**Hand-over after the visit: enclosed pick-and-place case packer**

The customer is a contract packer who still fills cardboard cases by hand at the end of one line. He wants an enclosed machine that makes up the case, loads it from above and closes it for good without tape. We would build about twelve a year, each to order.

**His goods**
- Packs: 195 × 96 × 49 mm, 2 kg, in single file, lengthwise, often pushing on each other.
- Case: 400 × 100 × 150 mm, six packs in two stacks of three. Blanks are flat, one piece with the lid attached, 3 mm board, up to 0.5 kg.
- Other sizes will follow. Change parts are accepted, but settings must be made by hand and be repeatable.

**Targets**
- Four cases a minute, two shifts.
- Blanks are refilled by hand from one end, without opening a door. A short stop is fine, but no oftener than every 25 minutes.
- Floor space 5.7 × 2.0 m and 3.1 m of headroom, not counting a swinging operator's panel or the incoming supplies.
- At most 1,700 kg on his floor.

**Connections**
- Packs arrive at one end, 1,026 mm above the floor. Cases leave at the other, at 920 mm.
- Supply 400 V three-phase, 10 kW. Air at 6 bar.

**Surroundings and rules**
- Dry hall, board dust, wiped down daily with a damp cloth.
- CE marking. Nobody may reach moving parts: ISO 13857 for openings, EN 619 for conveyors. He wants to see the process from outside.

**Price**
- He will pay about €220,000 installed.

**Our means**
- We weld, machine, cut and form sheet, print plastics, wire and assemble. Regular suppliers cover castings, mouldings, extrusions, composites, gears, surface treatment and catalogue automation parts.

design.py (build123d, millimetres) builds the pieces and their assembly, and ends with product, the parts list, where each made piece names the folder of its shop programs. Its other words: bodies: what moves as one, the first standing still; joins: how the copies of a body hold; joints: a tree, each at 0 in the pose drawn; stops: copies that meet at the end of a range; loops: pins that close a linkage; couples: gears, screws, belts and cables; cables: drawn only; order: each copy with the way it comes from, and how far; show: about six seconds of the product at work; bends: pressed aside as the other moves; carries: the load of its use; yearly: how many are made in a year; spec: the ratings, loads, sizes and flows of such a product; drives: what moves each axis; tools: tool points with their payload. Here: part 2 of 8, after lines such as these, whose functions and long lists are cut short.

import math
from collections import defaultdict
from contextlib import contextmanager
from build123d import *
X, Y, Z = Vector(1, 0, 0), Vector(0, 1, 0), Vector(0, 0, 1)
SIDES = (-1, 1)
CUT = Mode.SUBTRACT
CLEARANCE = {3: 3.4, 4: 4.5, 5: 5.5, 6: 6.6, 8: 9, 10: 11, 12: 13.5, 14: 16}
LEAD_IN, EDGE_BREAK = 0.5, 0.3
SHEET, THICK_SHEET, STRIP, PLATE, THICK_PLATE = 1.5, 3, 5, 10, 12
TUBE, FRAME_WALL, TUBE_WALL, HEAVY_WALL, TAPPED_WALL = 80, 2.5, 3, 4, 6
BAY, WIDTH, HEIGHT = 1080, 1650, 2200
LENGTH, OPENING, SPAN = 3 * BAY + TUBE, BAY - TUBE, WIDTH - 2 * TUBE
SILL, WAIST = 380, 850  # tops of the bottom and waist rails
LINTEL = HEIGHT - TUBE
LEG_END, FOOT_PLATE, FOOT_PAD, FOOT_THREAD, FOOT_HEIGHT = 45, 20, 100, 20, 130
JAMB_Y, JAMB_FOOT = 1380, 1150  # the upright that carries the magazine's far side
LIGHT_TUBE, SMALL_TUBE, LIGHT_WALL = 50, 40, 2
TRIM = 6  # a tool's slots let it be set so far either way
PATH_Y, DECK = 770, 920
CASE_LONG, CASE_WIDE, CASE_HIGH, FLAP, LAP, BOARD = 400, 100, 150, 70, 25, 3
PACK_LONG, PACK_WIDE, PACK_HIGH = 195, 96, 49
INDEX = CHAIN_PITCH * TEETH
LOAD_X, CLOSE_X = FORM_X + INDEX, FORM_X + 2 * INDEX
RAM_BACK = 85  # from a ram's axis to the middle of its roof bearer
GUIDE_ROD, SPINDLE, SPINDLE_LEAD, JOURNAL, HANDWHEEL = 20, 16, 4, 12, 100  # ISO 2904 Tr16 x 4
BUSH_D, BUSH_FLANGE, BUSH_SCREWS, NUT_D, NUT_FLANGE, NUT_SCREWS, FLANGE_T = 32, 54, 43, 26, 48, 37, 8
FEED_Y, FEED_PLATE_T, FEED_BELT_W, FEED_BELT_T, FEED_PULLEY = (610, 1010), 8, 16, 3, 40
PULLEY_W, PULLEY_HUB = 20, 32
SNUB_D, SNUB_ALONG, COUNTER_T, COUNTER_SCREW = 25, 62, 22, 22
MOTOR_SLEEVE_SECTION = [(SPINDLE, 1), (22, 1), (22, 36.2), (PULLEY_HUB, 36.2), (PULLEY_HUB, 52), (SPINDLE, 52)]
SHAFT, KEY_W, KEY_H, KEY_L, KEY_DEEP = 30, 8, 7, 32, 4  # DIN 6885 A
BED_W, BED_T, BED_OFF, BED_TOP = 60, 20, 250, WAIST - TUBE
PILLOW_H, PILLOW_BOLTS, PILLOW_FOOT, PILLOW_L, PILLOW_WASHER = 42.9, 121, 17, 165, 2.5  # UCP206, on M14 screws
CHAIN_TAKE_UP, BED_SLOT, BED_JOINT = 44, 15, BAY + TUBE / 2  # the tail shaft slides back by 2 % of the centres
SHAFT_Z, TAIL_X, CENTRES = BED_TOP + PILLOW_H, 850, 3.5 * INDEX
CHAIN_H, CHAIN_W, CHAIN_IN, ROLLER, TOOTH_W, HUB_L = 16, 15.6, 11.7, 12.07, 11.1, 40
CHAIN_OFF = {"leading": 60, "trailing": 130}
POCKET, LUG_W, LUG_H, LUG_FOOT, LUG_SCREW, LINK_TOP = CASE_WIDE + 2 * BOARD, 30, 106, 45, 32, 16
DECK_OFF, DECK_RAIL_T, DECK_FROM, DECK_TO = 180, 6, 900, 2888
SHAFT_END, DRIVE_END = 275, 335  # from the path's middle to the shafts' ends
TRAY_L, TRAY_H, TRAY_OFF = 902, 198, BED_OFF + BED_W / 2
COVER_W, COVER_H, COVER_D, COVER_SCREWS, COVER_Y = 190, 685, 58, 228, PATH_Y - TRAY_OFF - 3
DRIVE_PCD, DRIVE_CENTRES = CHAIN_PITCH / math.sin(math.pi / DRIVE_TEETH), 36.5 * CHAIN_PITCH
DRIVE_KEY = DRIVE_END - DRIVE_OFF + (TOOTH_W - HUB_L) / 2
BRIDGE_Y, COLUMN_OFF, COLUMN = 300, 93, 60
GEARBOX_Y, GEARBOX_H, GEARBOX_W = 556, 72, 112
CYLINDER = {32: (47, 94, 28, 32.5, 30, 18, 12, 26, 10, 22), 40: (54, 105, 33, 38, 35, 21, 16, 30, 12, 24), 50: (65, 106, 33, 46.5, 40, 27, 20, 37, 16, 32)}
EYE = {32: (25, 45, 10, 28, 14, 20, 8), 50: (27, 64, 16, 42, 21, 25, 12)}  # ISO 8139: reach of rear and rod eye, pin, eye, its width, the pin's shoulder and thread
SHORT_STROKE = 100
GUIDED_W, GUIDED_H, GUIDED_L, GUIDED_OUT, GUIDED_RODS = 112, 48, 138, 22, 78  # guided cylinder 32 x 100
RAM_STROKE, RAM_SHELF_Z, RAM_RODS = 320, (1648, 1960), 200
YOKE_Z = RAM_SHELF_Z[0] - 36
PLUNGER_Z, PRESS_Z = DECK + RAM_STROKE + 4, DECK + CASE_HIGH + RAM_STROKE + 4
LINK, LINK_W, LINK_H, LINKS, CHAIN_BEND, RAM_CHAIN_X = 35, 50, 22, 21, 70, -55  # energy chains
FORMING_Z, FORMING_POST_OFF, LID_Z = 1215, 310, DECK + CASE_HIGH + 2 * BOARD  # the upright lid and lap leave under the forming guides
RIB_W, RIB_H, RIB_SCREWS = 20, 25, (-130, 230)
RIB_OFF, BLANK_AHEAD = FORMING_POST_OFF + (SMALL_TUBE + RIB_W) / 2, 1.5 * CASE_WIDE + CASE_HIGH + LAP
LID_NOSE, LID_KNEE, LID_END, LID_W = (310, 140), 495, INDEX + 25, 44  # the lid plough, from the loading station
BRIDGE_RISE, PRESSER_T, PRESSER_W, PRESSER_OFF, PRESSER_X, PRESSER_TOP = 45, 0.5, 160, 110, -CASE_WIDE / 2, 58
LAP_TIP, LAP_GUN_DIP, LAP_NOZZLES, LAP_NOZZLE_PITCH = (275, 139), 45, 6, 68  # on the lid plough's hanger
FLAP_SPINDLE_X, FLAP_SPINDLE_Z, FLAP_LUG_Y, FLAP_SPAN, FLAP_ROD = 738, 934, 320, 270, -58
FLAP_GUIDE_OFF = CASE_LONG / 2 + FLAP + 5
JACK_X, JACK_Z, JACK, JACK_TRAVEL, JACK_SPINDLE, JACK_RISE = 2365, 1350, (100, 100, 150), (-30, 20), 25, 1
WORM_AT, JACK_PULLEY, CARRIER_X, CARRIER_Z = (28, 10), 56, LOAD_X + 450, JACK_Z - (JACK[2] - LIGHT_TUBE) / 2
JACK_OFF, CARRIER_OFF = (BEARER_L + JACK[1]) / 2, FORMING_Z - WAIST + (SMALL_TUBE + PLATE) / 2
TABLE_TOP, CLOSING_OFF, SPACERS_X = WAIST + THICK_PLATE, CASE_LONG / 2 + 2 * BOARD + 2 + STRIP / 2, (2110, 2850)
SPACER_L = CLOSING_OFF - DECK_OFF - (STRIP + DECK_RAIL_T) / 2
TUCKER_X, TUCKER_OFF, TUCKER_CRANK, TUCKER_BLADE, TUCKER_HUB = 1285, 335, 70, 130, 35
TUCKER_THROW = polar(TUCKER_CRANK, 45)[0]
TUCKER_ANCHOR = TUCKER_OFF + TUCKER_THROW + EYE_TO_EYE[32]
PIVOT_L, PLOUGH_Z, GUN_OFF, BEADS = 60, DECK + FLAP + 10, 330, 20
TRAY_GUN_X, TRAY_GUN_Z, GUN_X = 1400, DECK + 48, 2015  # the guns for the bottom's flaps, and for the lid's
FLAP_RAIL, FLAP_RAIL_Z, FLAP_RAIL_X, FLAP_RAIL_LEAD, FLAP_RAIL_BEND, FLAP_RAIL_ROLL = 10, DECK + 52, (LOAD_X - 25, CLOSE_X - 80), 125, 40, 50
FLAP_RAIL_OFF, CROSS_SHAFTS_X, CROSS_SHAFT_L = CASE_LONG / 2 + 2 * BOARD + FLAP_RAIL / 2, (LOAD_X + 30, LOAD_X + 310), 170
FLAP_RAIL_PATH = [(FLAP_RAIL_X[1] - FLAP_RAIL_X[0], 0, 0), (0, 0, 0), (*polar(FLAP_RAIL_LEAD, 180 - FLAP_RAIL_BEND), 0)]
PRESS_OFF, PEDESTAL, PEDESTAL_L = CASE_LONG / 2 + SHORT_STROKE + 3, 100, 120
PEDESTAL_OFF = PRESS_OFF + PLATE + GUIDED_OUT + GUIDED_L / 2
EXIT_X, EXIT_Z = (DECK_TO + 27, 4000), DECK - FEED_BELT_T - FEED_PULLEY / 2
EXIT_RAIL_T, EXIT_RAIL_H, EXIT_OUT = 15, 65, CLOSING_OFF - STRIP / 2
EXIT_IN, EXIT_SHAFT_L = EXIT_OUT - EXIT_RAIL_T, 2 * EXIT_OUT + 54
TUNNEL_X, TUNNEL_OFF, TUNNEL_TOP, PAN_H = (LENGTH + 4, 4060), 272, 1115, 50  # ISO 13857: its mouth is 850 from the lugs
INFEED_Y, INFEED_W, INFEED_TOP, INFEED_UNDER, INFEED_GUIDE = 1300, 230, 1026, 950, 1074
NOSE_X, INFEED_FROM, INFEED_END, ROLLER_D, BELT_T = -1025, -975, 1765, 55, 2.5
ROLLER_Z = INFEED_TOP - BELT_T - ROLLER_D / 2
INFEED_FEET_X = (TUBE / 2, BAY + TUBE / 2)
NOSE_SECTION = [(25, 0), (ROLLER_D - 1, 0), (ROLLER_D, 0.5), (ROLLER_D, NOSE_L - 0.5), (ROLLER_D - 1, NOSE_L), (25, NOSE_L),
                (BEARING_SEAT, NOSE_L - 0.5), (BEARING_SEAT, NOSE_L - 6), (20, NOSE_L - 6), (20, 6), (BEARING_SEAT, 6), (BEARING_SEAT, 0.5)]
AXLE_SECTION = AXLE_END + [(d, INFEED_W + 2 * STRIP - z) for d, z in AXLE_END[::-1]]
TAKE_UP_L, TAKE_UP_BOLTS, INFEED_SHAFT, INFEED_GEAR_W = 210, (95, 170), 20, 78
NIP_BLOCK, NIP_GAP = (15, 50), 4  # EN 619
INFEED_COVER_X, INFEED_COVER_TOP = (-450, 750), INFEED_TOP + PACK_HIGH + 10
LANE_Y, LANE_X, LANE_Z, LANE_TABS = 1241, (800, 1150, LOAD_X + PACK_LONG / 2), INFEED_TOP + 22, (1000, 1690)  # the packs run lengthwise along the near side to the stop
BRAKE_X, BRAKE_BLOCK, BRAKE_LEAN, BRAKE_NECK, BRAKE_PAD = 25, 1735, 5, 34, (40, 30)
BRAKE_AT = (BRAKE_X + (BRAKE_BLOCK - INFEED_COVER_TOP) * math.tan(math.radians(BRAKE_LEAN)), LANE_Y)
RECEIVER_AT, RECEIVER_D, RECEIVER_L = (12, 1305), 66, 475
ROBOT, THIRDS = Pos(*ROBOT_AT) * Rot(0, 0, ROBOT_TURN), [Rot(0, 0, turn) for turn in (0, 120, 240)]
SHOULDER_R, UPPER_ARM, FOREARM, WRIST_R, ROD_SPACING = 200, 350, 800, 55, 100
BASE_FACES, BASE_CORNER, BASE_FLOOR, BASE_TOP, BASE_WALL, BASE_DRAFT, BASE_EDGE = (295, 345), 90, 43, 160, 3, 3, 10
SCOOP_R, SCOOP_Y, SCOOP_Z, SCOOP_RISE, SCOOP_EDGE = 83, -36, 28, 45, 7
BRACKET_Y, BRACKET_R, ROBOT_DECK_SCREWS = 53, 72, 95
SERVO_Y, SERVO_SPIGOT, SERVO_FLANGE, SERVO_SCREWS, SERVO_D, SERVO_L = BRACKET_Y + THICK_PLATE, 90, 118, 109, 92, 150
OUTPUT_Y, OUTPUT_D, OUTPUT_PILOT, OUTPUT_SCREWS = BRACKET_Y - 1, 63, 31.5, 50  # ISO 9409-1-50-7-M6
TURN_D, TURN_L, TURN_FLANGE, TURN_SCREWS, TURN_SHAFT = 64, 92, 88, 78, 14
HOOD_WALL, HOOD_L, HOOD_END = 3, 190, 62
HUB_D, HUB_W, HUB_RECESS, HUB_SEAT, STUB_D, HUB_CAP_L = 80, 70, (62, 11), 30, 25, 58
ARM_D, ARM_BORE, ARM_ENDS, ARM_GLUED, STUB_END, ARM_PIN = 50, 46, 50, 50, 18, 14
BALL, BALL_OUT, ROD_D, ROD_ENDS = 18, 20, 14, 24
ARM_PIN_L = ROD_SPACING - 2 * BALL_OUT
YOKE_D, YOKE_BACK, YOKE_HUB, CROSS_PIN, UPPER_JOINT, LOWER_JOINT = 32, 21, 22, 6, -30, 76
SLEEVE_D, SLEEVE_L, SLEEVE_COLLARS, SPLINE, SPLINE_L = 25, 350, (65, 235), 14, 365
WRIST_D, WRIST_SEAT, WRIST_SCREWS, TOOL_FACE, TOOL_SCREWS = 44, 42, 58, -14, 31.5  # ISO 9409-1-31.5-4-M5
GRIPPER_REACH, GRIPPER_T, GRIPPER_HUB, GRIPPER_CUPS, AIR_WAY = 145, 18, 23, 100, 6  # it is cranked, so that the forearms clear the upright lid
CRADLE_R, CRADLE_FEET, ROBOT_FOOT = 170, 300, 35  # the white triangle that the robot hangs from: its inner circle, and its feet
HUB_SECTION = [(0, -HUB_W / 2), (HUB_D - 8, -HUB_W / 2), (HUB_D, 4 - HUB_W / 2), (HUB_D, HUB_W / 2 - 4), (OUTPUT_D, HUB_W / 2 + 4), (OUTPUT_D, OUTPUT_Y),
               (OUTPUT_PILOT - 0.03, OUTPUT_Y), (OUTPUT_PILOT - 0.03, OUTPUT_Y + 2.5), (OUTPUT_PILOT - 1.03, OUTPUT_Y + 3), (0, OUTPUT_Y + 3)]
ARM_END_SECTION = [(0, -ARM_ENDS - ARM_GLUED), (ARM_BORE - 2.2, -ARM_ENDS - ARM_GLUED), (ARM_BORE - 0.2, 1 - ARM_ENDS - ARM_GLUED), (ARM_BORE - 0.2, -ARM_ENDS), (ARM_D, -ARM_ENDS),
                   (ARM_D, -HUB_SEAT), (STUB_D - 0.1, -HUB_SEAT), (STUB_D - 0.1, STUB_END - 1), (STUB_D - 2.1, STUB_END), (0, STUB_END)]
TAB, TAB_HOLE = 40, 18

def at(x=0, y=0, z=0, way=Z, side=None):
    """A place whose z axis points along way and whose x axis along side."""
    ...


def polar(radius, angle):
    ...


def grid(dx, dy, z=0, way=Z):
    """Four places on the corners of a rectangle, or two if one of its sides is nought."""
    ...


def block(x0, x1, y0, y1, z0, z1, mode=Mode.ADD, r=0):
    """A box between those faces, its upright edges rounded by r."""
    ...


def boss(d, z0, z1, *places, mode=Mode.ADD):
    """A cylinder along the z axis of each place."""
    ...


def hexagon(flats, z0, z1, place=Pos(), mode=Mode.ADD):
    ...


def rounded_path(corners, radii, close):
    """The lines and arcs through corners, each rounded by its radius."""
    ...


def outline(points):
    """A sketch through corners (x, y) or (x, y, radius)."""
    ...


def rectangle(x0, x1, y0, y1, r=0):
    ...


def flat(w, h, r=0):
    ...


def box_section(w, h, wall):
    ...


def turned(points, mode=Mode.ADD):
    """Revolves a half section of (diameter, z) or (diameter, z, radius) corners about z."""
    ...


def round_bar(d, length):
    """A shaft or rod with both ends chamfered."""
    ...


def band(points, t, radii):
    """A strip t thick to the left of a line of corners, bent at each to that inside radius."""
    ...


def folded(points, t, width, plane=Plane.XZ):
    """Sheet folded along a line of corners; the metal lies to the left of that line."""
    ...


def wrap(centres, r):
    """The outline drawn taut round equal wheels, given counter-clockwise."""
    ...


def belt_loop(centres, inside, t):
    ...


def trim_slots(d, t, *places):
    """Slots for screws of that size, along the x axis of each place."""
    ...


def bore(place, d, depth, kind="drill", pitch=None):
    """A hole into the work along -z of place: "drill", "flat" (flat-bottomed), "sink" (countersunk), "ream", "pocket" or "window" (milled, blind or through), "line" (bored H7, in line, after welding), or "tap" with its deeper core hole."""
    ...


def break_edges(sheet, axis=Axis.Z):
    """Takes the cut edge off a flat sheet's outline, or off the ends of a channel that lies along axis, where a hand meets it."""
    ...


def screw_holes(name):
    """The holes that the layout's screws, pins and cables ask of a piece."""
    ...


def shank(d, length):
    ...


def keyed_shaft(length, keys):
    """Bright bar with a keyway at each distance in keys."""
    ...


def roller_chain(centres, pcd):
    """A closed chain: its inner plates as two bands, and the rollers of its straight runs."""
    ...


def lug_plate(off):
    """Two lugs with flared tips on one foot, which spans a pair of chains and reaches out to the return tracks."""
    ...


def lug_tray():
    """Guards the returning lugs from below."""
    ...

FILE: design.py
def make_chain_run():  # the outer plates and attachments of one straight run
    with BuildPart() as piece:
        for s in SIDES:
            block(-40, 3 * INDEX + 40, *sorted((s * (CHAIN_W / 2 + 0.1), s * (CHAIN_W / 2 + 2))), -CHAIN_H / 2, CHAIN_H / 2 + 0.1)
        for k in range(4):
            block(k * INDEX - 16, k * INDEX + 16, -LUG_W / 2, LUG_W / 2, CHAIN_H / 2 + 0.1, LINK_TOP)
        screw_holes("Chain run")
    return piece.part


def make_drive_chain():
    with BuildPart() as piece:
        roller_chain(DRIVE_CENTRES, DRIVE_PCD)
    return piece.part


def make_leading_lugs():
    with BuildPart() as piece:
        lug_plate(CHAIN_OFF["leading"])
        screw_holes("Leading lugs")
    return piece.part


def make_trailing_lugs():
    with BuildPart() as piece:
        lug_plate(CHAIN_OFF["trailing"])
        screw_holes("Trailing lugs")
    return piece.part


def make_middle_tray():
    with BuildPart() as piece:
        lug_tray()
        screw_holes("Middle tray")
    return piece.part


def make_end_tray():
    with BuildPart() as piece:
        lug_tray()
        folded([(TRAY_L / 2 + 3, -BED_T), (TRAY_L / 2 + 3, -TRAY_H), (0, -TRAY_H)], SHEET, 2 * TRAY_OFF - 6 * SHEET)
        screw_holes("End tray")
    return piece.part


def make_chain_guard():
    with BuildPart() as piece:
        half, brim = COVER_W / 2, COVER_SCREWS / 2 + 12
        folded([(-brim, 0), (-half, 0), (-half, COVER_D), (half, COVER_D), (half, 0), (brim, 0)], SHEET, COVER_H)
        folded([(-COVER_H / 2 - 3, 0), (-COVER_H / 2 - 3, COVER_D), (0, COVER_D)], SHEET, COVER_W - 6 * SHEET, Plane.YZ)
        screw_holes("Chain guard")
    return piece.part


def make_pillow_block():
    with BuildPart() as piece:
        foot = PILLOW_FOOT - PILLOW_H
        extrude(rectangle(-PILLOW_L / 2, PILLOW_L / 2, -PILLOW_H, foot), 24, both=True)
        extrude(outline([(-44, foot), (44, foot), (40, 8), (-40, 8)]), 12, both=True)
        boss(82, -15.5, 15.5)
        boss(39.8, -30, 30, mode=CUT)
        for s in SIDES:
            extrude(at(s * PILLOW_BOLTS / 2, foot, 0, -Y) * flat(21, 17, 8), PILLOW_FOOT, mode=CUT)
    return piece.part


def make_pillow_block_insert():
    with BuildPart() as piece:
        turned([(SHAFT, -15.9), (39.7, -15.9), (39.7, 22.2), (SHAFT, 22.2)])
        screw_holes("Pillow block insert")
    return piece.part


def make_main_gearmotor():
    with BuildPart() as piece:
        axis = at(0, 0, 63, -X)
        extrude(Plane.XZ * rectangle(-72, 72, -GEARBOX_H, 105, 12), GEARBOX_W / 2, both=True)
        boss(90, 70, 100, axis)
        boss(160, 95, 110, axis)
        extrude(axis * Pos(0, 0, 110) * outline([polar(r, 15 * k + a) for k in range(24) for r, a in ((68, 0), (78, 3), (78, 6), (68, 9))]), 170)
        boss(156, 280, 390, axis)
        boss(58, 390, 560, axis)
        block(-240, -140, 60, 120, 18, 108, r=6)
        boss(SHAFT + 0.1, -40, GEARBOX_W / 2, at(way=-Y), mode=CUT)
        screw_holes("Main gearmotor")
    return piece.part


def make_main_gearmotor_shaft():
    with BuildPart() as piece:
        keyed_shaft(GEARBOX_Y - PATH_Y + DRIVE_END + 39.8, [DRIVE_KEY])
    return piece.part


# ---------------------------------------------------------------- Cylinders

def cylinder_eye(size, z):
    """An eye with a spacer ring on each side."""
    _, _, pin, outside, wide, shoulder, _ = EYE[size]
    boss(outside, -wide / 2, wide / 2, at(z=z, way=X))
    boss(pin + 6, 0.2 - shoulder / 2, shoulder / 2 - 0.2, at(z=z, way=X))
    boss(pin + 0.04, -shoulder, shoulder, at(z=z, way=X), mode=CUT)


def cylinder_barrel(size, stroke, eye=False):
    """An ISO 15552 barrel with its flow controls and reed switches; its front face lies on z = 0."""
    side, bare, cap, _, collar, collar_h, rod, *_ = CYLINDER[size]
    length = bare + stroke
    for z in (-cap, -length):
        extrude(Pos(0, 0, z) * flat(side, side, 5), cap)
        boss(14, side / 2 - 1, side / 2 + 20, at(z=z + cap / 2, way=Y))
    extrude(Pos(0, 0, cap - length) * flat(side - 3, side - 3, 6), length - 2 * cap)
    for z in (-cap - 30, cap + 5 - length):
        block(10, 16, side / 2 - 2, side / 2 + 2, z, z + 25)
    boss(collar, 0, collar_h)
    if eye:
        reach, _, pin, _, wide, *_ = EYE[size]
        block(-wide / 2, wide / 2, -pin, pin, -length - reach, -length)
        cylinder_eye(size, -length - reach)
    boss(size, cap - length, -cap, mode=CUT)
    boss(rod + 0.2, -cap, collar_h, mode=CUT)


def cylinder_rod(size, stroke, eye=False):
    _, bare, cap, _, _, _, rod, out, screw, screw_l = CYLINDER[size]
    back = cap - bare - stroke + 0.1
    boss(size - 0.2, back, -cap - stroke - 0.1)
    boss(rod, back, out)
    boss(screw, out, out + screw_l)
    if eye:
        _, reach, pin, _, _, shoulder, _ = EYE[size]
        boss(shoulder - 1, out, out + reach - pin)
        cylinder_eye(size, out + reach)


def make_ram_cylinder():
    with BuildPart() as piece:
        cylinder_barrel(40, RAM_STROKE)
        screw_holes("Ram cylinder")
    return piece.part


def make_ram_piston_rod():
    with BuildPart() as piece:
        cylinder_rod(40, RAM_STROKE)
    return piece.part


def make_rod_nut():
    with BuildPart() as piece:
        hexagon(18, 0, 6)
        boss(12, 0, 6, mode=CUT)
    return piece.part


def make_tucker_cylinder():
    with BuildPart() as piece:
        cylinder_barrel(32, SHORT_STROKE, eye=True)
    return piece.part


def make_tucker_piston_rod():
    with BuildPart() as piece:
        cylinder_rod(32, SHORT_STROKE, eye=True)
    return piece.part


def make_picker_cylinder():
    with BuildPart() as piece:
        cylinder_barrel(50, SHORT_STROKE, eye=True)
    return piece.part


def make_picker_piston_rod():
    with BuildPart() as piece:
        cylinder_rod(50, SHORT_STROKE, eye=True)
    return piece.part


def make_guided_cylinder():
    with BuildPart() as piece:
        extrude(Pos(0, 0, -GUIDED_L) * flat(GUIDED_W, GUIDED_H, 3), GUIDED_L)
        boss(12, GUIDED_W / 2 - 1, GUIDED_W / 2 + 16, at(z=-15, way=X), at(z=15 - GUIDED_L, way=X))
        boss(GUIDE_ROD + 0.1, -GUIDED_L, 0, *grid(GUIDED_RODS, 0), mode=CUT)
        boss(16.2, 8 - GUIDED_L, 0, mode=CUT)
        screw_holes("Guided cylinder")
    return piece.part


def make_guided_cylinder_slide():
    with BuildPart() as piece:
        extrude(Pos(0, 0, GUIDED_OUT - 14) * flat(GUIDED_W - 8, GUIDED_H - 4, 3), 14)
        boss(GUIDE_ROD, -GUIDED_L, GUIDED_OUT - 14, *grid(GUIDED_RODS, 0))
        boss(16, 8.1 - GUIDED_L, GUIDED_OUT - 14)
        screw_holes("Guided cylinder slide")
    return piece.part


# ---------------------------------------------------------------- Forming plunger and top press

def ram_shelf(outer):
    block(-38, RAM_BACK - COLUMN / 2, -RAM_RODS / 2 - 32, RAM_RODS / 2 + 32, 0, THICK_PLATE, r=8)
    for place in outer * grid(0, RAM_RODS):
        bore(place, BUSH_D, THICK_PLATE, "line")


def forming_guide(s):
    """The blank rides up its ramp and lies on it; the walls fold up as the plunger pushes the bottom through the notch."""
    inner, outer = 150, RIB_OFF + RIB_W / 2 + 2
    folded([(-250, -26), (-190, 0), (BLANK_AHEAD + 25, 0)], STRIP, outer - inner, Plane.XZ.offset(-s * (inner + outer) / 2))
    block(-POCKET / 2 - 2, POCKET / 2 + 2, *sorted((0, s * (FLAP_GUIDE_OFF + 3))), 0, STRIP, CUT, r=6)
    trim_slots(8, STRIP, *[Pos(x, s * RIB_OFF) for x in RIB_SCREWS])


def make_ram_column():
    with BuildPart() as piece:
        extrude(box_section(COLUMN, COLUMN, HEAVY_WALL), LINTEL - RAM_SHELF_Z[0] + 20)
    return piece.part


def make_lower_ram_shelf():
    with BuildPart() as piece:
        ram_shelf(at(way=-Z))
        boss(CYLINDER[40][4] + 0.3, 0, THICK_PLATE, mode=CUT)
        screw_holes("Lower ram shelf")
    return piece.part


def make_upper_ram_shelf():
    with BuildPart() as piece:
        ram_shelf(at(z=THICK_PLATE))
        block(-50, 32, -55, 55, 0, THICK_PLATE, CUT, r=6)
        screw_holes("Upper ram shelf")
    return piece.part


def make_ram_yoke():
    with BuildPart() as piece:
        block(-28, 28, -RAM_RODS / 2 - 18, RAM_RODS / 2 + 18, 0, THICK_PLATE, r=8)
        block(RAM_CHAIN_X - 14, 0, -30, 30, 0, THICK_PLATE, r=6)
        bore(at(z=THICK_PLATE), 12, THICK_PLATE, "tap", 1.25)
        screw_holes("Ram yoke")
    return piece.part


def make_press_stem():
    with BuildPart() as piece:
        extrude(box_section(SMALL_TUBE, SMALL_TUBE, HEAVY_WALL), YOKE_Z - PRESS_Z - THICK_SHEET - BRIDGE_RISE)
    return piece.part


def make_press_back():  # bridges the lid plough
    with BuildPart() as piece:
        half = [(CASE_LONG / 2 - 15, 0), (CASE_LONG / 2 - 15, 15, 5), (40, BRIDGE_RISE, 10)]
        arch = [(-LID_W / 2 - 3, 0), (-LID_W / 2 - 3, 10), (-10, 32, 4), (10, 32, 4), (LID_W / 2 + 3, 10), (LID_W / 2 + 3, 0)]
        extrude(outline(half + [(-x, *rest) for x, *rest in half[::-1]] + arch), STRIP)
    return piece.part


def make_plunger_tool():
    with BuildPart() as piece:
        half = CASE_WIDE / 2 - 2
        folded([(-half, 60), (-half, 0), (half, 0), (half, 60)], THICK_SHEET, CASE_LONG - 10)
    return piece.part


def make_press_tool():  # its end wings turn the top flaps down, its leading wing squares the case; the lid plough lies in its slot
    with BuildPart() as piece:
        half, lead = CASE_LONG / 2 + BOARD, POCKET / 2
        folded([(-half - 16, -28), (-half, 0), (half, 0), (half + 16, -28)], THICK_SHEET, CASE_WIDE - 20, Plane.YZ)
        folded([(PRESSER_X, PRESSER_TOP), (PRESSER_X, 0), (lead, 0), (lead + 8, -28)], THICK_SHEET, CASE_LONG - 20)
        block(-CASE_WIDE, LID_END - INDEX + 5, -LID_W / 2 - 3, LID_W / 2 + 3, 0, PRESSER_TOP, CUT, r=3)
        screw_holes("Press tool")
    return piece.part


def make_lap_presser():  # wipes the lap down, which bends it back by two boards
    with BuildPart() as piece:
        line = [(PRESSER_X - 35, -45), (PRESSER_X, -14), (PRESSER_X - 12, 4), (PRESSER_X, PRESSER_TOP - 22), (PRESSER_X, PRESSER_TOP)]
        extrude(Plane.XZ * band(line, PRESSER_T, [4 * PRESSER_T] * 3), PRESSER_W / 2, both=True)
        screw_holes("Lap presser")
    return piece.part


def make_energy_chain():  # the run that stays straight; its loop is drawn with the cables
    with BuildPart() as piece:
        block(-LINK_H / 2, LINK_H / 2, -LINK_W / 2, LINK_W / 2, 0, 14)
        for s in SIDES:
            block(-LINK_H / 2, LINK_H / 2, *sorted((s * (LINK_W / 2 - 5), s * (LINK_W / 2 - 1))), 0, LINKS * LINK)
            boss(10, LINK_W / 2 - 1, LINK_W / 2 + 1, *[at(z=(k + 0.5) * LINK, way=Y * s) for k in range(1, LINKS)])
        with Locations(*[(s * (LINK_H / 2 - 1), 0, k * LINK) for s in SIDES for k in range(2, LINKS)]):
            Box(2, LINK_W - 4, 20)
        screw_holes("Energy chain")
    return piece.part


def make_forming_post():
    with BuildPart() as piece:
        extrude(box_section(SMALL_TUBE, SMALL_TUBE, TUBE_WALL), FORMING_Z - WAIST)
    return piece.part


def make_near_forming_guide():
    with BuildPart() as piece:
        forming_guide(-1)
    return piece.part


def make_far_forming_guide():
    with BuildPart() as piece:
        forming_guide(1)
    return piece.part


def make_forming_rib():
    with BuildPart() as piece:
        extrude(flat(RIB_W, RIB_H), 440)
        screw_holes("Forming rib")
    return piece.part


def make_blank_fence():  # centres the blank by its lid's flaps and stops it by its lap
    with BuildPart() as piece:
        side, start = CASE_LONG / 2 + FLAP + 0.5, POCKET / 2 + 60
        extrude(outline([(start, side + 15, 3), (start + 80, side, 40), (BLANK_AHEAD, side, 3), (BLANK_AHEAD, 160, 3), (BLANK_AHEAD + 20, 160, 3), (BLANK_AHEAD + 20, side + 30, 5), (start, side + 30, 3)]), PLATE)
    return piece.part


def make_lid_plough():  # lays the lid back over the loaded case, and keeps it down under the top press
    with BuildPart() as piece:
        folded([LID_NOSE, (LID_KNEE, 0), (LID_END, 0)], THICK_SHEET, LID_W)
    return piece.part


def make_lid_plough_hanger():
    with BuildPart() as piece:
        top, (nose, rise), knee = CARRIER_Z + SMALL_TUBE / 2 + 5 - LID_Z - THICK_SHEET, LID_NOSE, LID_KNEE + 1
        seat = [tuple((Pos(*LAP_TIP) * Rot(0, 0, -LAP_GUN_DIP) * Pos(-back, 25 + PLATE)).position)[:2] for back in (85, 0)]
        crown = [(CARRIER_X - LOAD_X + 40, 40, 15), (CARRIER_X - LOAD_X + 30, top, 10), (nose, top, 20)]
        extrude(outline([*seat, (nose + 1, rise), (knee, 0, 10), (LID_END, 0), (LID_END, 24, 5), (INDEX - 70, 24), *crown]), PLATE)
    return piece.part


def make_jack_spindle():
    with BuildPart() as piece:
        low, high = (JACK_Z - WAIST + s * JACK[2] / 2 + travel for s, travel in zip(SIDES, JACK_TRAVEL))
        collars = [(JACK_SPINDLE, low - 12), (30, low - 12), (30, low), (JACK_SPINDLE, low), (JACK_SPINDLE, high), (30, high), (30, high + 8, 2)]
        turned([(0, 1), (FOOT_THREAD, 1), (FOOT_THREAD, FOOT_PLATE), (JACK_SPINDLE, FOOT_PLATE), *collars, (0, high + 8)])
        hexagon(36, FOOT_PLATE, FOOT_PLATE + 14)
    return piece.part


def make_jack_housing():
    with BuildPart() as piece:
        Box(*JACK)
        fillet(piece.edges(), 5)
        boss(JACK_SPINDLE + 0.1, -JACK[2], JACK[2], mode=CUT)
        boss(SPINDLE + 0.05, -JACK[0], JACK[0], at(0, *WORM_AT, X), mode=CUT)
        screw_holes("Jack housing")
    return piece.part


def make_jack_worm():  # with its pulley, whose teeth are left off
    with BuildPart() as piece:
        end, rim = JACK[0] + 1, JACK_PULLEY + 8
        pulley = [(rim, end), (rim, end + 2), (JACK_PULLEY, end + 2), (JACK_PULLEY, end + 20), (rim, end + 20), (rim, end + 22), (30, end + 22), (28, end + 32), (0, end + 32)]
        turned([(0, -29 - COUNTER_T), (JOURNAL - 0.02, -29 - COUNTER_T), (JOURNAL - 0.02, -1.2), (SPINDLE, -1.2), (SPINDLE, end), *pulley])
    return piece.part


def make_jack_belt():
    with BuildPart() as piece:
        extrude(belt_loop([(0, 0), (2 * JACK_OFF, 0)], JACK_PULLEY, FEED_BELT_T), FEED_BELT_W)
    return piece.part


def make_lap_gun_pad():
    with BuildPart() as piece:
        extrude(flat(50, PLATE), 150)
        screw_holes("Lap gun pad")
    return piece.part


def make_flap_guide_base():
    with BuildPart() as piece:
        block(FLAP_ROD - 30, 24, -10, FLAP_SPAN + 10, 0, PLATE, r=3)
        bearing = PATH_Y - BED_OFF - FLAP_LUG_Y
        block(TAIL_X - PILLOW_L / 2 - CHAIN_TAKE_UP - TRIM - FLAP_SPINDLE_X, 40, bearing - 28, bearing + 28, 0, PLATE, CUT, r=3)
    return piece.part


def make_near_flap_lug():
    with BuildPart() as piece:
        low = BED_TOP + PLATE - FLAP_SPINDLE_Z
        extrude(outline([(FLAP_ROD - 22, low), (20, low), (20, 34, 6), (FLAP_ROD - 22, 34, 6)]), PLATE)
        screw_holes("Near flap lug")
    return piece.part


def make_far_flap_lug():
    with BuildPart() as piece:
        low = BED_TOP + PLATE - FLAP_SPINDLE_Z
        extrude(outline([(FLAP_ROD - 22, low), (20, low), (20, 24, 6), (FLAP_ROD - 22, 24, 6)]), PLATE)
        screw_holes("Far flap lug")
    return piece.part


def make_flap_slider():
    with BuildPart() as piece:
        block(FLAP_ROD - 30, 26, -32, 70, 0, THICK_PLATE, r=6)
        slider_seats((0, 0), [(FLAP_ROD, 0)], THICK_PLATE)
        screw_holes("Flap slider")
    return piece.part


def make_flap_guide():
    with BuildPart() as piece:
        extrude(flat(PLATE, 30), TUCKER_X - 55 - FLAP_SPINDLE_X)
        screw_holes("Flap guide")
    return piece.part


def make_flap_spindle():
    with BuildPart() as piece:
        spindle(FLAP_SPAN)
    return piece.part


def make_flap_rod():
    with BuildPart() as piece:
        round_bar(GUIDE_ROD, FLAP_SPAN - PLATE)
        screw_holes("Flap rod")
    return piece.part


# ---------------------------------------------------------------- Tuckers, ploughs and side presses

def gun_body(width, nozzles):
    block(-width / 2, width / 2, -35, 35, 0, 45, r=3)
    for d, reach in ((18, 50), (8, 58)):
        boss(d, 35, reach, *[at(x, 0, 25, -Y) for x in nozzles])
    boss(26, 45, 75, Pos(0, 18))


def make_station_table():
    with BuildPart() as piece:
        inner, outer = DECK_OFF + DECK_RAIL_T / 2, PEDESTAL_OFF + 55
        extrude(outline([(2 * BAY, inner), (2 * BAY + TUBE, inner), (CLOSE_X + 65, outer - 110, 10), (CLOSE_X + 65, outer, 10), (CLOSE_X - 65, outer, 10), (CLOSE_X - 85, GUN_OFF + 35, 20),
                         (GUN_X - 25, GUN_OFF + 35, 5), (GUN_X - 25, GUN_OFF - 35, 5), (2 * BAY, GUN_OFF - 35, 20)]), THICK_PLATE)
    return piece.part


def make_tucker_table():
    with BuildPart() as piece:
        x, inner, outer = TUCKER_X - TUCKER_THROW, DECK_OFF + DECK_RAIL_T / 2, GUN_OFF + 32
        extrude(outline([(BAY + 62, inner), (x, inner), (TUCKER_X, GUN_OFF - 32, 20), (TRAY_GUN_X + 2, GUN_OFF - 32, 2), (TRAY_GUN_X + 2, outer, 2), (x + 40, outer, 15),
                         (x + 18, TUCKER_ANCHOR + 18, 10), (x - 18, TUCKER_ANCHOR + 18, 10), (x - 35, outer, 15), (BAY + 62, outer, 10)]), THICK_PLATE)
        bore(at(TUCKER_X, TUCKER_OFF, THICK_PLATE), 12, THICK_PLATE, "tap")
    return piece.part


def make_closing_rail():  # holds the flaps while the glue sets
    with BuildPart() as piece:
        low, high = DECK + 20, DECK + 110
        extrude(outline([(GUN_X + 65, TABLE_TOP), (3 * BAY - 20, TABLE_TOP), (3 * BAY - 10, WAIST), (LENGTH, WAIST), (LENGTH, high, 10), (CLOSE_X + 85, high, 10), (CLOSE_X + 85, low, 4), (CLOSE_X + 10, low), (CLOSE_X - 60, DECK - 8), (GUN_X + 65, DECK - 8)]), STRIP)
        screw_holes("Closing rail")
    return piece.part


def make_tucker_hub():
    with BuildPart() as piece:
        extrude(flat(TUCKER_HUB, TUCKER_HUB), PIVOT_L - 2.6)
        bore(at(z=PIVOT_L - 2.6), SPINDLE + 2, PIVOT_L, "ream")
    return piece.part


def make_tucker_crank():
    with BuildPart() as piece:
        extrude(outline([(TUCKER_HUB / 2, -15), (TUCKER_THROW + 14, -15, 10), (TUCKER_THROW + 14, TUCKER_THROW + 14, 12), (TUCKER_THROW - 14, TUCKER_THROW + 14, 12), (TUCKER_THROW - 14, 15, 8), (TUCKER_HUB / 2, 15)]), PLATE)
        screw_holes("Tucker crank")
    return piece.part


def make_tucker_blade():
    with BuildPart() as piece:
        low, high = PLOUGH_Z - TABLE_TOP - 45, PLOUGH_Z - TABLE_TOP - 4
        extrude(outline([(TUCKER_HUB / 2, SPACER_L + 2), (45, SPACER_L + 2, 5), (55, low, 10), (TUCKER_BLADE, low, 15), (TUCKER_BLADE, high, 15), (TUCKER_HUB / 2, high, 10)]), PLATE)
    return piece.part


def make_tucker_pivot():
    with BuildPart() as piece:
        turned([(0, PIVOT_L + 11), (24, PIVOT_L + 11), (24, PIVOT_L), (SPINDLE, PIVOT_L), (SPINDLE, 0), *shank(12, 18)])
        hexagon(8, PIVOT_L + 5, PIVOT_L + 11, mode=CUT)
    return piece.part


def make_plough_post():
    with BuildPart() as piece:
        extrude(flat(BED_T, BED_W), PLOUGH_Z - TABLE_TOP)
        screw_holes("Plough post")
    return piece.part


def make_plough():  # folds the leading flap, and takes the trailing one while the tucker's blade still holds it from below
    with BuildPart() as piece:
        inner, post = CASE_LONG / 2 + BOARD + 1, TRAY_GUN_X - BED_T / 2
        extrude(outline([(TUCKER_X - 45, FLAP_GUIDE_OFF - 10, 8), (TUCKER_X + 25, inner, 25), (LOAD_X + 70, inner, 4), (LOAD_X + 70, inner + 50, 8), (post + 60, inner + 65, 20), (post + 22, GUN_OFF + 32, 8), (post - 22, GUN_OFF + 32, 8)]), STRIP)
        trim_slots(6, STRIP, *at(post, GUN_OFF, side=Y) * grid(30, 0))
        screw_holes("Plough")
    return piece.part


def make_cross_shaft():
    with BuildPart() as piece:
        round_bar(GUIDE_ROD, CROSS_SHAFT_L)
    return piece.part


def make_rail_clamp():
    with BuildPart() as piece:
        block(-SMALL_TUBE / 2, SMALL_TUBE / 2, -BED_T / 2, BED_T / 2, -SMALL_TUBE / 2, FLAP_RAIL_Z + FLAP_RAIL - DECK + 25)
        bore(at(0, BED_T / 2, 0, Y), GUIDE_ROD + 0.03, BED_T, "ream")
        screw_holes("Rail clamp")
    return piece.part


def make_flap_rail():  # turns the bottom's flap up onto the glue, and holds it while the robot loads
    with BuildPart() as piece:
        path = rounded_path([Vector(corner) for corner in FLAP_RAIL_PATH], [0, 3 * FLAP_RAIL, 0], False)
        sweep(Face(Wire.make_circle(FLAP_RAIL / 2, Plane(FLAP_RAIL_PATH[0], z_dir=-X))), path)
    return piece.part


def make_lap_gun():
    with BuildPart() as piece:
        gun_body(CASE_LONG - 30, [LAP_NOZZLE_PITCH * (k - (LAP_NOZZLES - 1) / 2) for k in range(LAP_NOZZLES)])
        screw_holes("Lap gun")
    return piece.part


def make_flap_gun():
    with BuildPart() as piece:
        gun_body(BEADS + 40, [s * BEADS / 2 for s in SIDES])
        screw_holes("Flap gun")
    return piece.part


def make_press_pedestal():
    with BuildPart() as piece:
        extrude(box_section(PEDESTAL, PEDESTAL, TAPPED_WALL), PEDESTAL_L)
        screw_holes("Press pedestal")
    return piece.part


def make_side_press_plate():
    with BuildPart() as piece:
        block(-70, 70, -42, 54, 0, PLATE, r=6)
        screw_holes("Side press plate")
    return piece.part

# ---------------------------------------------------------------- Take-away belts and exit tunnel

def make_exit_rail():
    with BuildPart() as piece:
        extrude(flat(EXIT_RAIL_T, EXIT_RAIL_H), TUNNEL_X[1] - DECK_TO)
        screw_holes("Exit rail")
    return piece.part


def make_exit_bed():
    with BuildPart() as piece:
        extrude(flat(PULLEY_W, FEED_PULLEY), EXIT_X[1] - EXIT_X[0] - FEED_PULLEY - 2 * NIP_GAP)
        screw_holes("Exit bed")
    return piece.part


def make_exit_shaft():
    with BuildPart() as piece:
        round_bar(SPINDLE, EXIT_SHAFT_L)
        screw_holes("Exit shaft")
    return piece.part


def make_exit_belt():
    with BuildPart() as piece:
        extrude(belt_loop([(x, 0) for x in EXIT_X], FEED_PULLEY, FEED_BELT_T), FEED_BELT_W / 2, both=True)
    return piece.part


def make_exit_gearmotor_sleeve():
    with BuildPart() as piece:
        turned(MOTOR_SLEEVE_SECTION)
        screw_holes("Exit gearmotor sleeve")
    return piece.part


def make_exit_gearmotor():
    with BuildPart() as piece:
        block(-35, 35, -40, 20, 0, 36, r=8)
        boss(52, 30, 150, at(0, -14, 30, X))
        boss(22.1, 0, 36, mode=CUT)
        screw_holes("Exit gearmotor")
    return piece.part


def make_tunnel_pan():
    with BuildPart() as piece:
        folded([(-TUNNEL_OFF, PAN_H), (-TUNNEL_OFF, 0), (TUNNEL_OFF, 0), (TUNNEL_OFF, PAN_H)], SHEET, TUNNEL_X[1] - TUNNEL_X[0], Plane.YZ)
        break_edges(piece.part, Axis.X)
        screw_holes("Tunnel pan")
    return piece.part


def make_tunnel_hood():
    with BuildPart() as piece:
        high = TUNNEL_TOP - WAIST
        folded([(-TUNNEL_OFF, 15), (-TUNNEL_OFF, high), (TUNNEL_OFF, high), (TUNNEL_OFF, 15)], SHEET, TUNNEL_X[1] - TUNNEL_X[0], Plane.YZ)
        break_edges(piece.part, Axis.X)
        screw_holes("Tunnel hood")
    return piece.part


# ---------------------------------------------------------------- Infeed

def oval_flange(length, width, foot, hub, ring):
    ear = (length - 30) / 2
    extrude(outline([(-ear - 15, -11, 10), (0, -width / 2 - 3, width / 2), (ear + 15, -11, 10), (ear + 15, 11, 10), (0, width / 2 + 3, width / 2), (-ear - 15, 11, 10)]), foot)
    turned([(0, foot), (width - 4, foot), (width - 8, hub), (0, hub)])
    boss(ring + 0.1, 0, hub, mode=CUT)


def make_infeed_foot():
    with BuildPart() as piece:
        extrude(flat(BED_T, INFEED_UNDER - WAIST), INFEED_W)
        screw_holes("Infeed foot")
    return piece.part


def make_near_infeed_side():
    with BuildPart() as piece:
        ears = [corner for x in INFEED_FEET_X for corner in ((x - 60, INFEED_UNDER), (x - 25, WAIST + 25, 5), (x + 25, WAIST + 25, 5), (x + 60, INFEED_UNDER))]
        end = [(INFEED_END - 60, INFEED_UNDER), (INFEED_END - 30, DECK + 8, 5), (INFEED_END + 28, DECK + 8, 5), (INFEED_END + 28, INFEED_GUIDE, 5)]
        extrude(outline([(INFEED_FROM, INFEED_UNDER, 3), *ears, *end, (INFEED_FROM + 35, INFEED_GUIDE), (INFEED_FROM, INFEED_GUIDE - 28)]), STRIP)
        boss(35, 0, STRIP, Pos(INFEED_END, ROLLER_Z), mode=CUT)
        break_edges(piece.part)
        screw_holes("Near infeed side")
    return piece.part


def make_far_infeed_side():
    with BuildPart() as piece:
        ears = [corner for x in INFEED_FEET_X for corner in ((x - 60, INFEED_UNDER), (x - 25, WAIST + 25, 5), (x + 25, WAIST + 25, 5), (x + 60, INFEED_UNDER))]
        end = [(INFEED_END - 60, INFEED_UNDER), (INFEED_END - 30, DECK + 8, 5), (INFEED_END + 28, DECK + 8, 5), (INFEED_END + 28, INFEED_GUIDE, 5)]
        extrude(outline([(INFEED_FROM, INFEED_UNDER, 3), *ears, *end, (INFEED_FROM + 35, INFEED_GUIDE), (INFEED_FROM, INFEED_GUIDE - 28)]), STRIP)
        boss(35, 0, STRIP, Pos(INFEED_END, ROLLER_Z), mode=CUT)
        break_edges(piece.part)
        screw_holes("Far infeed side")
    return piece.part


def make_slider_bed():
    with BuildPart() as piece:
        block(INFEED_FROM, INFEED_END - ROLLER_D, -INFEED_W / 2, INFEED_W / 2, 0, THICK_SHEET)
    return piece.part


def make_take_up_bar():
    with BuildPart() as piece:
        extrude(outline([(-22, -22, 20), (TAKE_UP_L, -22, 2), (TAKE_UP_L, 22, 2), (-22, 22, 20)]), PLATE)
        for x in TAKE_UP_BOLTS:
            extrude(Face(wrap([(x - 8, 0), (x + 8, 0)], 5)), PLATE, dir=Z, mode=CUT)
        screw_holes("Take-up bar")
    return piece.part


def make_take_up_block():
    with BuildPart() as piece:
        extrude(flat(THICK_PLATE, 30), 18)
        screw_holes("Take-up block")
    return piece.part


def make_nip_block():
    with BuildPart() as piece:
        extrude(flat(*NIP_BLOCK), INFEED_W + 2 * STRIP)
        screw_holes("Nip block")
    return piece.part


def make_infeed_cover():
    with BuildPart() as piece:
        half, low = INFEED_W / 2 + STRIP, INFEED_TOP - 26 - INFEED_COVER_TOP
        folded([(-half, low), (-half, 0), (half, 0), (half, low)], SHEET, INFEED_COVER_X[1] - INFEED_COVER_X[0], Plane.YZ)
        boss(48, 0, SHEET, Pos(BRAKE_AT[0] - sum(INFEED_COVER_X) / 2, BRAKE_AT[1] - INFEED_Y), mode=CUT)
        screw_holes("Infeed cover")
    return piece.part


def make_nose_roller():
    with BuildPart() as piece:
        turned(NOSE_SECTION)
    return piece.part


def make_nose_axle():
    with BuildPart() as piece:
        turned(AXLE_SECTION)
        screw_holes("Nose axle")
    return piece.part


def make_bearing_outer_ring():  # with its balls as one ridge, which runs in the inner ring's groove
    with BuildPart() as piece:
        turned([(15.9, 0), (24, 0), (24, 6), (15.9, 6), (15.9, 4), (14.9, 4), (14.9, 2), (15.9, 2)])
    return piece.part


def make_bearing_inner_ring():
    with BuildPart() as piece:
        turned([(JOURNAL, 0), (15.8, 0), (15.8, 1.95), (14.8, 1.95), (14.8, 4.05), (15.8, 4.05), (15.8, 6), (JOURNAL, 6)])
    return piece.part


def make_drive_roller_shell():
    with BuildPart() as piece:
        turned([(ROLLER_D - 5, 0), (ROLLER_D, 0), (ROLLER_D, INFEED_W - 10), (ROLLER_D - 5, INFEED_W - 10)])
    return piece.part


def make_drive_roller_disc():
    with BuildPart() as piece:
        turned([(INFEED_SHAFT + 0.2, 0), (ROLLER_D - 5.2, 0), (ROLLER_D - 5.2, STRIP), (INFEED_SHAFT + 0.2, STRIP)])
    return piece.part


def make_infeed_shaft():
    with BuildPart() as piece:
        round_bar(INFEED_SHAFT, WIDTH - TUBE - PLATE - INFEED_Y + INFEED_W / 2 + 47)
    return piece.part


def make_bearing_pad():
    with BuildPart() as piece:
        extrude(flat(120, 54, 8), THICK_PLATE)
        boss(26, 0, THICK_PLATE, mode=CUT)
        screw_holes("Bearing pad")
    return piece.part


def make_infeed_bearing():
    with BuildPart() as piece:
        oval_flange(113, 60, 11, 25.5, 28.2)
        screw_holes("Infeed bearing")
    return piece.part


def make_infeed_bearing_insert():
    with BuildPart() as piece:
        turned([(INFEED_SHAFT, 2.3), (28.2, 2.3), (28.2, 33.3), (INFEED_SHAFT, 33.3)])
        screw_holes("Infeed bearing insert")
    return piece.part


def make_infeed_belt():
    with BuildPart() as piece:
        extrude(belt_loop([(NOSE_X, 0), (INFEED_END, 0)], ROLLER_D, BELT_T), (INFEED_W - 15) / 2, both=True)
    return piece.part


def make_infeed_gearmotor():
    with BuildPart() as piece:
        block(-50, 50, -50, 72, 0, INFEED_GEAR_W, r=8)
        axis = at(0, 40, INFEED_GEAR_W / 2, -X)
        for d, z0, z1 in ((60, 45, 75), (112, 70, 200), (120, 200, 260)):
            boss(d, z0, z1, axis)
        block(-170, -95, 85, 130, 4, INFEED_GEAR_W - 4, r=4)
        boss(30.1, 0, INFEED_GEAR_W, mode=CUT)
        screw_holes("Infeed gearmotor")
    return piece.part


def make_infeed_gearmotor_sleeve():
    with BuildPart() as piece:
        turned([(INFEED_SHAFT, 1), (30, 1), (30, INFEED_GEAR_W + 0.2), (44, INFEED_GEAR_W + 0.2), (44, INFEED_GEAR_W + 14), (INFEED_SHAFT, INFEED_GEAR_W + 14)])
        block(0, 23, -0.7, 0.7, INFEED_GEAR_W - 10, INFEED_GEAR_W + 14, CUT)
    return piece.part


def make_torque_plate():
    with BuildPart() as piece:
        block(-50, 50, WAIST + 2 - ROLLER_Z, 50, 0, PLATE, r=6)
        screw_holes("Torque plate")
    return piece.part


def make_lane_guide():  # its finger is the stop that the robot picks from
    with BuildPart() as piece:
        (mouth, throat, end), (first, last), edge, back = LANE_X, LANE_TABS, LANE_Y + PACK_WIDE / 2 + 2, INFEED_Y + INFEED_W / 2 - 2
        finger = [(end, edge, 2), (end, edge - PACK_WIDE, 5), (end + 20, edge - PACK_WIDE, 5), (end + 30, back, 5)]
        rear = [(last - 25, back, 4), (last - 25, edge + 35, 8), (throat, edge + 35, 100), (first + 20, edge + 85, 8), (first + 20, back, 4), (mouth, back, 3)]
        extrude(outline([(mouth, back - 8, 3), (throat, edge, 200), *finger, *rear]), STRIP)
        trim_slots(6, STRIP, *[at(x, back + 2 - TAB_HOLE, side=Y) for x in LANE_TABS])
        screw_holes("Lane guide")
    return piece.part


def make_brake_block():
    with BuildPart() as piece:
        extrude(box_section(LIGHT_TUBE, LIGHT_TUBE, TAPPED_WALL), JAMB_Y - TUBE / 2 - LANE_Y + 20)
        screw_holes("Brake block")
    return piece.part


def make_air_receiver():
    with BuildPart() as piece:
        turned([(0, 8), (10, 8), (10, 0), (30, 0), (30, -4), (RECEIVER_D, -8, 8), (RECEIVER_D, -RECEIVER_L, 6), (0, -RECEIVER_L)])
        boss(14, RECEIVER_D / 2 - 2, RECEIVER_D / 2 + 16, at(z=-35, way=X))
    return piece.part


def make_brake_hanger():
    with BuildPart() as piece:
        boss(SHAFT, -BRAKE_NECK, PLATE)
        split(bisect_by=Plane(Rot(0, BRAKE_LEAN, 0)), keep=Keep.BOTTOM)
    return piece.part


def make_brake_flange():
    with BuildPart() as piece:
        extrude(flat(58, 58, 5), PLATE)
        screw_holes("Brake flange")
    return piece.part


def make_brake_pad():
    with BuildPart() as piece:
        turned([(12, 0), (20, 0), (20, 16), (BRAKE_PAD[0], 22), BRAKE_PAD, (0, BRAKE_PAD[1]), (0, 26), (12, 26)])
    return piece.part


# ---------------------------------------------------------------- Delta robot


def circle_of(d, angles, z=0, way=Z):
    """Places on a pitch circle."""
    return [at(*polar(d / 2, angle), z, way) for angle in angles]


def base_outline(inset):
    """The base in plan: a face over each shoulder, and a short one between them."""
    face, corner = (size - inset for size in BASE_FACES)
    half = (corner - face * math.cos(math.pi / 3)) / math.sin(math.pi / 3)
    return outline([(*tuple((third * Pos(face, s * half)).position)[:2], BASE_CORNER - inset) for third in THIRDS for s in SIDES])


def base_form(inset, top=BASE_TOP):
    """The drafted tub of the base's cover, so far inside its skin, with a scoop for each upper arm to rise into."""
    floor, slope = BASE_FLOOR + inset, math.tan(math.radians(BASE_DRAFT))
    tub = Solid.make_loft([Pos(0, 0, z) * base_outline(inset + (BASE_TOP - z) * slope).outer_wire() for z in (floor, top)], ruled=True)
    tub = tub.fillet(BASE_EDGE - inset, tub.edges().group_by(Axis.Z)[0])
    scoop = Pos(BASE_FACES[0], SCOOP_Y, SCOOP_Z) * Rot(0, 90 - SCOOP_RISE, 0) * Pos(0, 0, -BASE_TOP) * Solid.make_cylinder(SCOOP_R + inset, 2 * BASE_TOP)
    scooped = tub.cut(*[third * scoop for third in THIRDS]).solid()
    rims = [edge for edge in scooped.edges() if any((third * scoop).shell().distance_to(edge.position_at(0.5)) < 0.01 for third in THIRDS) and tub.shell().distance_to(edge.position_at(0.5)) < 0.01]
    return scooped.fillet(SCOOP_EDGE - inset, rims)


def servo_window():
    """The opening in the cover's floor for a bracket and its servo."""
    wide, narrow, step, end = BRACKET_R + 1, SERVO_FLANGE / 2 + 2, SERVO_Y + 6, SERVO_Y + SERVO_L + 4
    half = [(wide, OUTPUT_Y - 2, 4), (wide, step, 4), (narrow, step + 12, 4), (narrow, end, 18)]
    return outline([(SHOULDER_R + x, y, r) for x, y, r in half] + [(SHOULDER_R - x, y, r) for x, y, r in half[::-1]])


def make_robot_beam():
    with BuildPart() as piece:
        mitre = math.tan(math.pi / 3)
        extrude(box_section(SMALL_TUBE, TUBE, LIGHT_WALL), (CRADLE_R + SMALL_TUBE) * mitre, both=True)
        extrude(Plane.XZ * outline([(-CRADLE_R, 0), *[(SMALL_TUBE, s * (CRADLE_R + SMALL_TUBE) * mitre) for s in SIDES]]), TUBE, both=True, mode=Mode.INTERSECT)
    return piece.part


def make_robot_foot():
    with BuildPart() as piece:
        boss(SHAFT, 0, ROBOT_FOOT)
        screw_holes("Robot foot")
    return piece.part


def make_robot_plate():
    with BuildPart() as piece:
        extrude(base_outline(BASE_WALL + 1.5), THICK_PLATE)
        screw_holes("Robot plate")
    return piece.part


def make_servo_bracket():
    with BuildPart() as piece:
        block(-BRACKET_R, BRACKET_R, THICK_PLATE - BASE_TOP, 0, 0, THICK_PLATE)
        boss(2 * BRACKET_R, 0, THICK_PLATE)
        bore(at(z=THICK_PLATE), SERVO_SPIGOT, THICK_PLATE, "window")
        screw_holes("Servo bracket")
    return piece.part


def make_robot_deck():  # ties the three brackets together and carries the fourth axis
    with BuildPart() as piece:
        extrude(outline([(*tuple((third * Pos(SHOULDER_R - BRACKET_R, y)).position)[:2], 5) for third in THIRDS for y in (-40, SERVO_Y + 10)]), PLATE)
        boss(TURN_D + 0.4, 0, PLATE, mode=CUT)
        screw_holes("Robot deck")
    return piece.part


def make_robot_cover():
    with BuildPart() as piece:
        add(base_form(0))
        add(base_form(BASE_WALL, BASE_TOP + 1), mode=CUT)
        for third in THIRDS:
            extrude(third * servo_window(), BASE_FLOOR + BASE_EDGE, mode=CUT)
        boss(TURN_FLANGE + 2, 0, BASE_FLOOR + BASE_EDGE, mode=CUT)
        screw_holes("Robot cover")
    return piece.part


def make_motor_housing():
    with BuildPart() as piece:
        for wall, mode in ((HOOD_WALL, Mode.ADD), (0, CUT)):
            r, end, corner = BRACKET_R + 0.2 + wall, HOOD_L - HOOD_WALL + wall, HOOD_END - HOOD_WALL + wall
            half = [(r, 0), (r, end, corner), (0, end)]
            revolve(Plane.XZ * outline([(0, 0), *half]), Axis.Z, 180, mode=mode)
            extrude(Plane.XZ * outline([*half[:2], (-r, end, corner), (-r, 0)]), BASE_FLOOR - 0.5, dir=-Y, mode=mode)
        screw_holes("Motor housing")
    return piece.part


def make_arm_servo():
    with BuildPart() as piece:
        turned([(OUTPUT_D + 0.1, -THICK_PLATE), (SERVO_SPIGOT - 1, -THICK_PLATE), (SERVO_SPIGOT - 0.04, LEAD_IN - THICK_PLATE), (SERVO_SPIGOT - 0.04, 0), (SERVO_FLANGE, 0), (SERVO_FLANGE, 7),
                (SERVO_D, 7), (SERVO_D, SERVO_L, 5), (0, SERVO_L), (0, 14), (OUTPUT_D + 0.1, 14)])
        boss(24, SERVO_D / 2 - 3, 75, at(0, 0, SERVO_L - 60, -Y))
        screw_holes("Arm servo")
    return piece.part


def make_arm_servo_flange():
    with BuildPart() as piece:
        turned([(OUTPUT_PILOT, 0), (OUTPUT_D, 0), (OUTPUT_D, 26.9), (0, 26.9), (0, 4), (OUTPUT_PILOT, 4)])
        screw_holes("Arm servo flange")
    return piece.part


def make_turning_servo():
    with BuildPart() as piece:
        turned([(TURN_SHAFT + 0.1, -14), (40, -14), (40, -6), (TURN_FLANGE, -6), (TURN_FLANGE, 0), (TURN_D, 0), (TURN_D, TURN_L - 4, 3), (24, TURN_L - 4), (24, TURN_L), (0, TURN_L), (0, 25), (TURN_SHAFT + 0.1, 25)])
        screw_holes("Turning servo")
    return piece.part


def make_turning_servo_shaft():
    with BuildPart() as piece:
        round_bar(TURN_SHAFT, BASE_FLOOR + BASE_WALL + 24.9 - UPPER_JOINT - YOKE_BACK - 3)
        screw_holes("Turning servo shaft")
    return piece.part


def make_arm_hub():
    with BuildPart() as piece:
        turned(HUB_SECTION)
        bore(at(z=-HUB_W / 2, way=-Z), *HUB_RECESS, "pocket")
        bore(at(HUB_D / 2, way=X), ARM_D + 1, HUB_D / 2 - HUB_SEAT, "pocket")
        bore(at(HUB_SEAT, way=X), STUB_D, HUB_D, "ream")
        bore(at(z=HUB_RECESS[1] - HUB_W / 2, way=-Z), ARM_PIN + 0.03, HUB_D, "ream")
        screw_holes("Arm hub")
    return piece.part


def make_hub_cap():
    with BuildPart() as piece:
        d, floor = HUB_RECESS[0] - 0.6, -HUB_RECESS[1]
        turned([(CLEARANCE[6], floor), (18, floor), (18, HUB_CAP_L - 3), (d - 5, HUB_CAP_L - 3, 4), (d - 5, -3), (d, -3), (d, HUB_CAP_L, 7), (12, HUB_CAP_L), (12, floor + 8), (CLEARANCE[6], floor + 8)])
    return piece.part


def make_upper_arm_tube():
    with BuildPart() as piece:
        turned([(ARM_BORE, 0), (ARM_D, 0), (ARM_D, UPPER_ARM - 2 * ARM_ENDS), (ARM_BORE, UPPER_ARM - 2 * ARM_ENDS)])
    return piece.part


def make_arm_end():
    with BuildPart() as piece:
        turned(ARM_END_SECTION)
        bore(at(z=-ARM_ENDS - ARM_GLUED, way=-Z), STUB_D, ARM_GLUED)
        bore(at((STUB_D - 0.1) / 2, way=X), ARM_PIN + 0.03, STUB_D, "ream")
    return piece.part


def make_arm_pin():
    with BuildPart() as piece:
        round_bar(ARM_PIN, ARM_PIN_L)
        screw_holes("Arm pin")
    return piece.part


def make_ball_stud():
    with BuildPart() as piece:
        Sphere(BALL / 2)
        boss(7, -BALL_OUT, 0)
        hexagon(10, -BALL_OUT, 5 - BALL_OUT)
        boss(6, -BALL_OUT - 14, -BALL_OUT)
    return piece.part


def make_forearm_rod():
    with BuildPart() as piece:
        boss(ROD_D, ROD_ENDS, FOREARM - ROD_ENDS)
        for end in (at(), at(z=FOREARM, way=-Z)):
            with Locations(end * at(way=X)):
                Sphere(BALL / 2 + 3, arc_size1=-15, align=None)
            boss(9, BALL / 2 + 1, ROD_ENDS, end)
            with Locations(end * at(way=X)):
                Sphere(BALL / 2 + 0.03, mode=CUT)
    return piece.part


def make_robot_platform():
    with BuildPart() as piece:
        half = ROD_SPACING / 2 - BALL_OUT
        lug = [(WRIST_R + 11, -half, 3), (WRIST_R + 11, half, 3), (half / math.tan(math.pi / 3), half, 10)]
        extrude(outline([(*tuple((third * Pos(x, y)).position)[:2], r) for third in THIRDS for x, y, r in lug]), THICK_PLATE)
        bore(at(z=THICK_PLATE), WRIST_SEAT, THICK_PLATE, "window")
        screw_holes("Robot platform")
    return piece.part


def make_wrist_housing():
    with BuildPart() as piece:
        top = LOWER_JOINT - YOKE_BACK - YOKE_HUB - 1
        turned([(20.1, -6), (WRIST_SEAT - 1, -6), (WRIST_SEAT - 0.04, -5.5), (WRIST_SEAT - 0.04, 6), (68, 6), (68, 10), (WRIST_D, 10), (WRIST_D, top), (20.1, top),
                (20.1, 24), (26, 24), (26, 18), (20.1, 18)])
        block(WRIST_D / 2 - 4, WRIST_D / 2 + 3, -10, 10, 10, top)
        boss(AIR_WAY, 12, WRIST_D, at(z=21, way=X), mode=CUT)
        screw_holes("Wrist housing")
    return piece.part


def make_wrist_spindle():
    with BuildPart() as piece:
        shoulder, top = LOWER_JOINT - YOKE_BACK - YOKE_HUB, LOWER_JOINT - YOKE_BACK - 3
        turned([(AIR_WAY, TOOL_FACE), (40, TOOL_FACE), (40, -6.5), (20, -6.5), (20, shoulder), (TURN_SHAFT, shoulder), (TURN_SHAFT, top - LEAD_IN), (TURN_SHAFT - 1, top), (0, top), (0, 25), (AIR_WAY, 25)])
        boss(AIR_WAY - 1, -11, 11, at(z=21, way=X), mode=CUT)
        screw_holes("Wrist spindle")
    return piece.part


def fork(back):
    """A universal joint's fork about the origin, its eyes on the x axis and its body so far along z."""
    boss(YOKE_D, YOKE_BACK, back)
    for s in SIDES:
        x0, x1 = sorted((s * 11, s * 15))
        block(x0, x1, -5, 5, 0, YOKE_BACK)
        boss(10, x0, x1, at(way=X))
    boss(CROSS_PIN + 0.05, -YOKE_D, YOKE_D, at(way=X), mode=CUT)


def make_cardan_yoke():
    with BuildPart() as piece:
        fork(YOKE_BACK + YOKE_HUB)
        boss(TURN_SHAFT + 0.02, YOKE_BACK + 2, YOKE_BACK + YOKE_HUB, mode=CUT)
        screw_holes("Cardan yoke")
    return piece.part


def make_cardan_cross():
    with BuildPart() as piece:
        Box(10, 10, 10)
        for way in (X, Y):
            boss(CROSS_PIN, -15, 15, at(way=way))
            boss(CROSS_PIN + 2, -10.95, 10.95, at(way=way))
    return piece.part


def make_telescopic_sleeve():
    with BuildPart() as piece:
        fork(YOKE_BACK + 6)
        boss(SLEEVE_D, YOKE_BACK, SLEEVE_L)
        for z in SLEEVE_COLLARS:
            boss(SLEEVE_D + 13, z - 8, z + 8)
        boss(SLEEVE_D - 4, YOKE_BACK + 3, SLEEVE_L - 30, mode=CUT)
        hexagon(SPLINE + 0.06, SLEEVE_L - 30, SLEEVE_L, mode=CUT)
    return piece.part
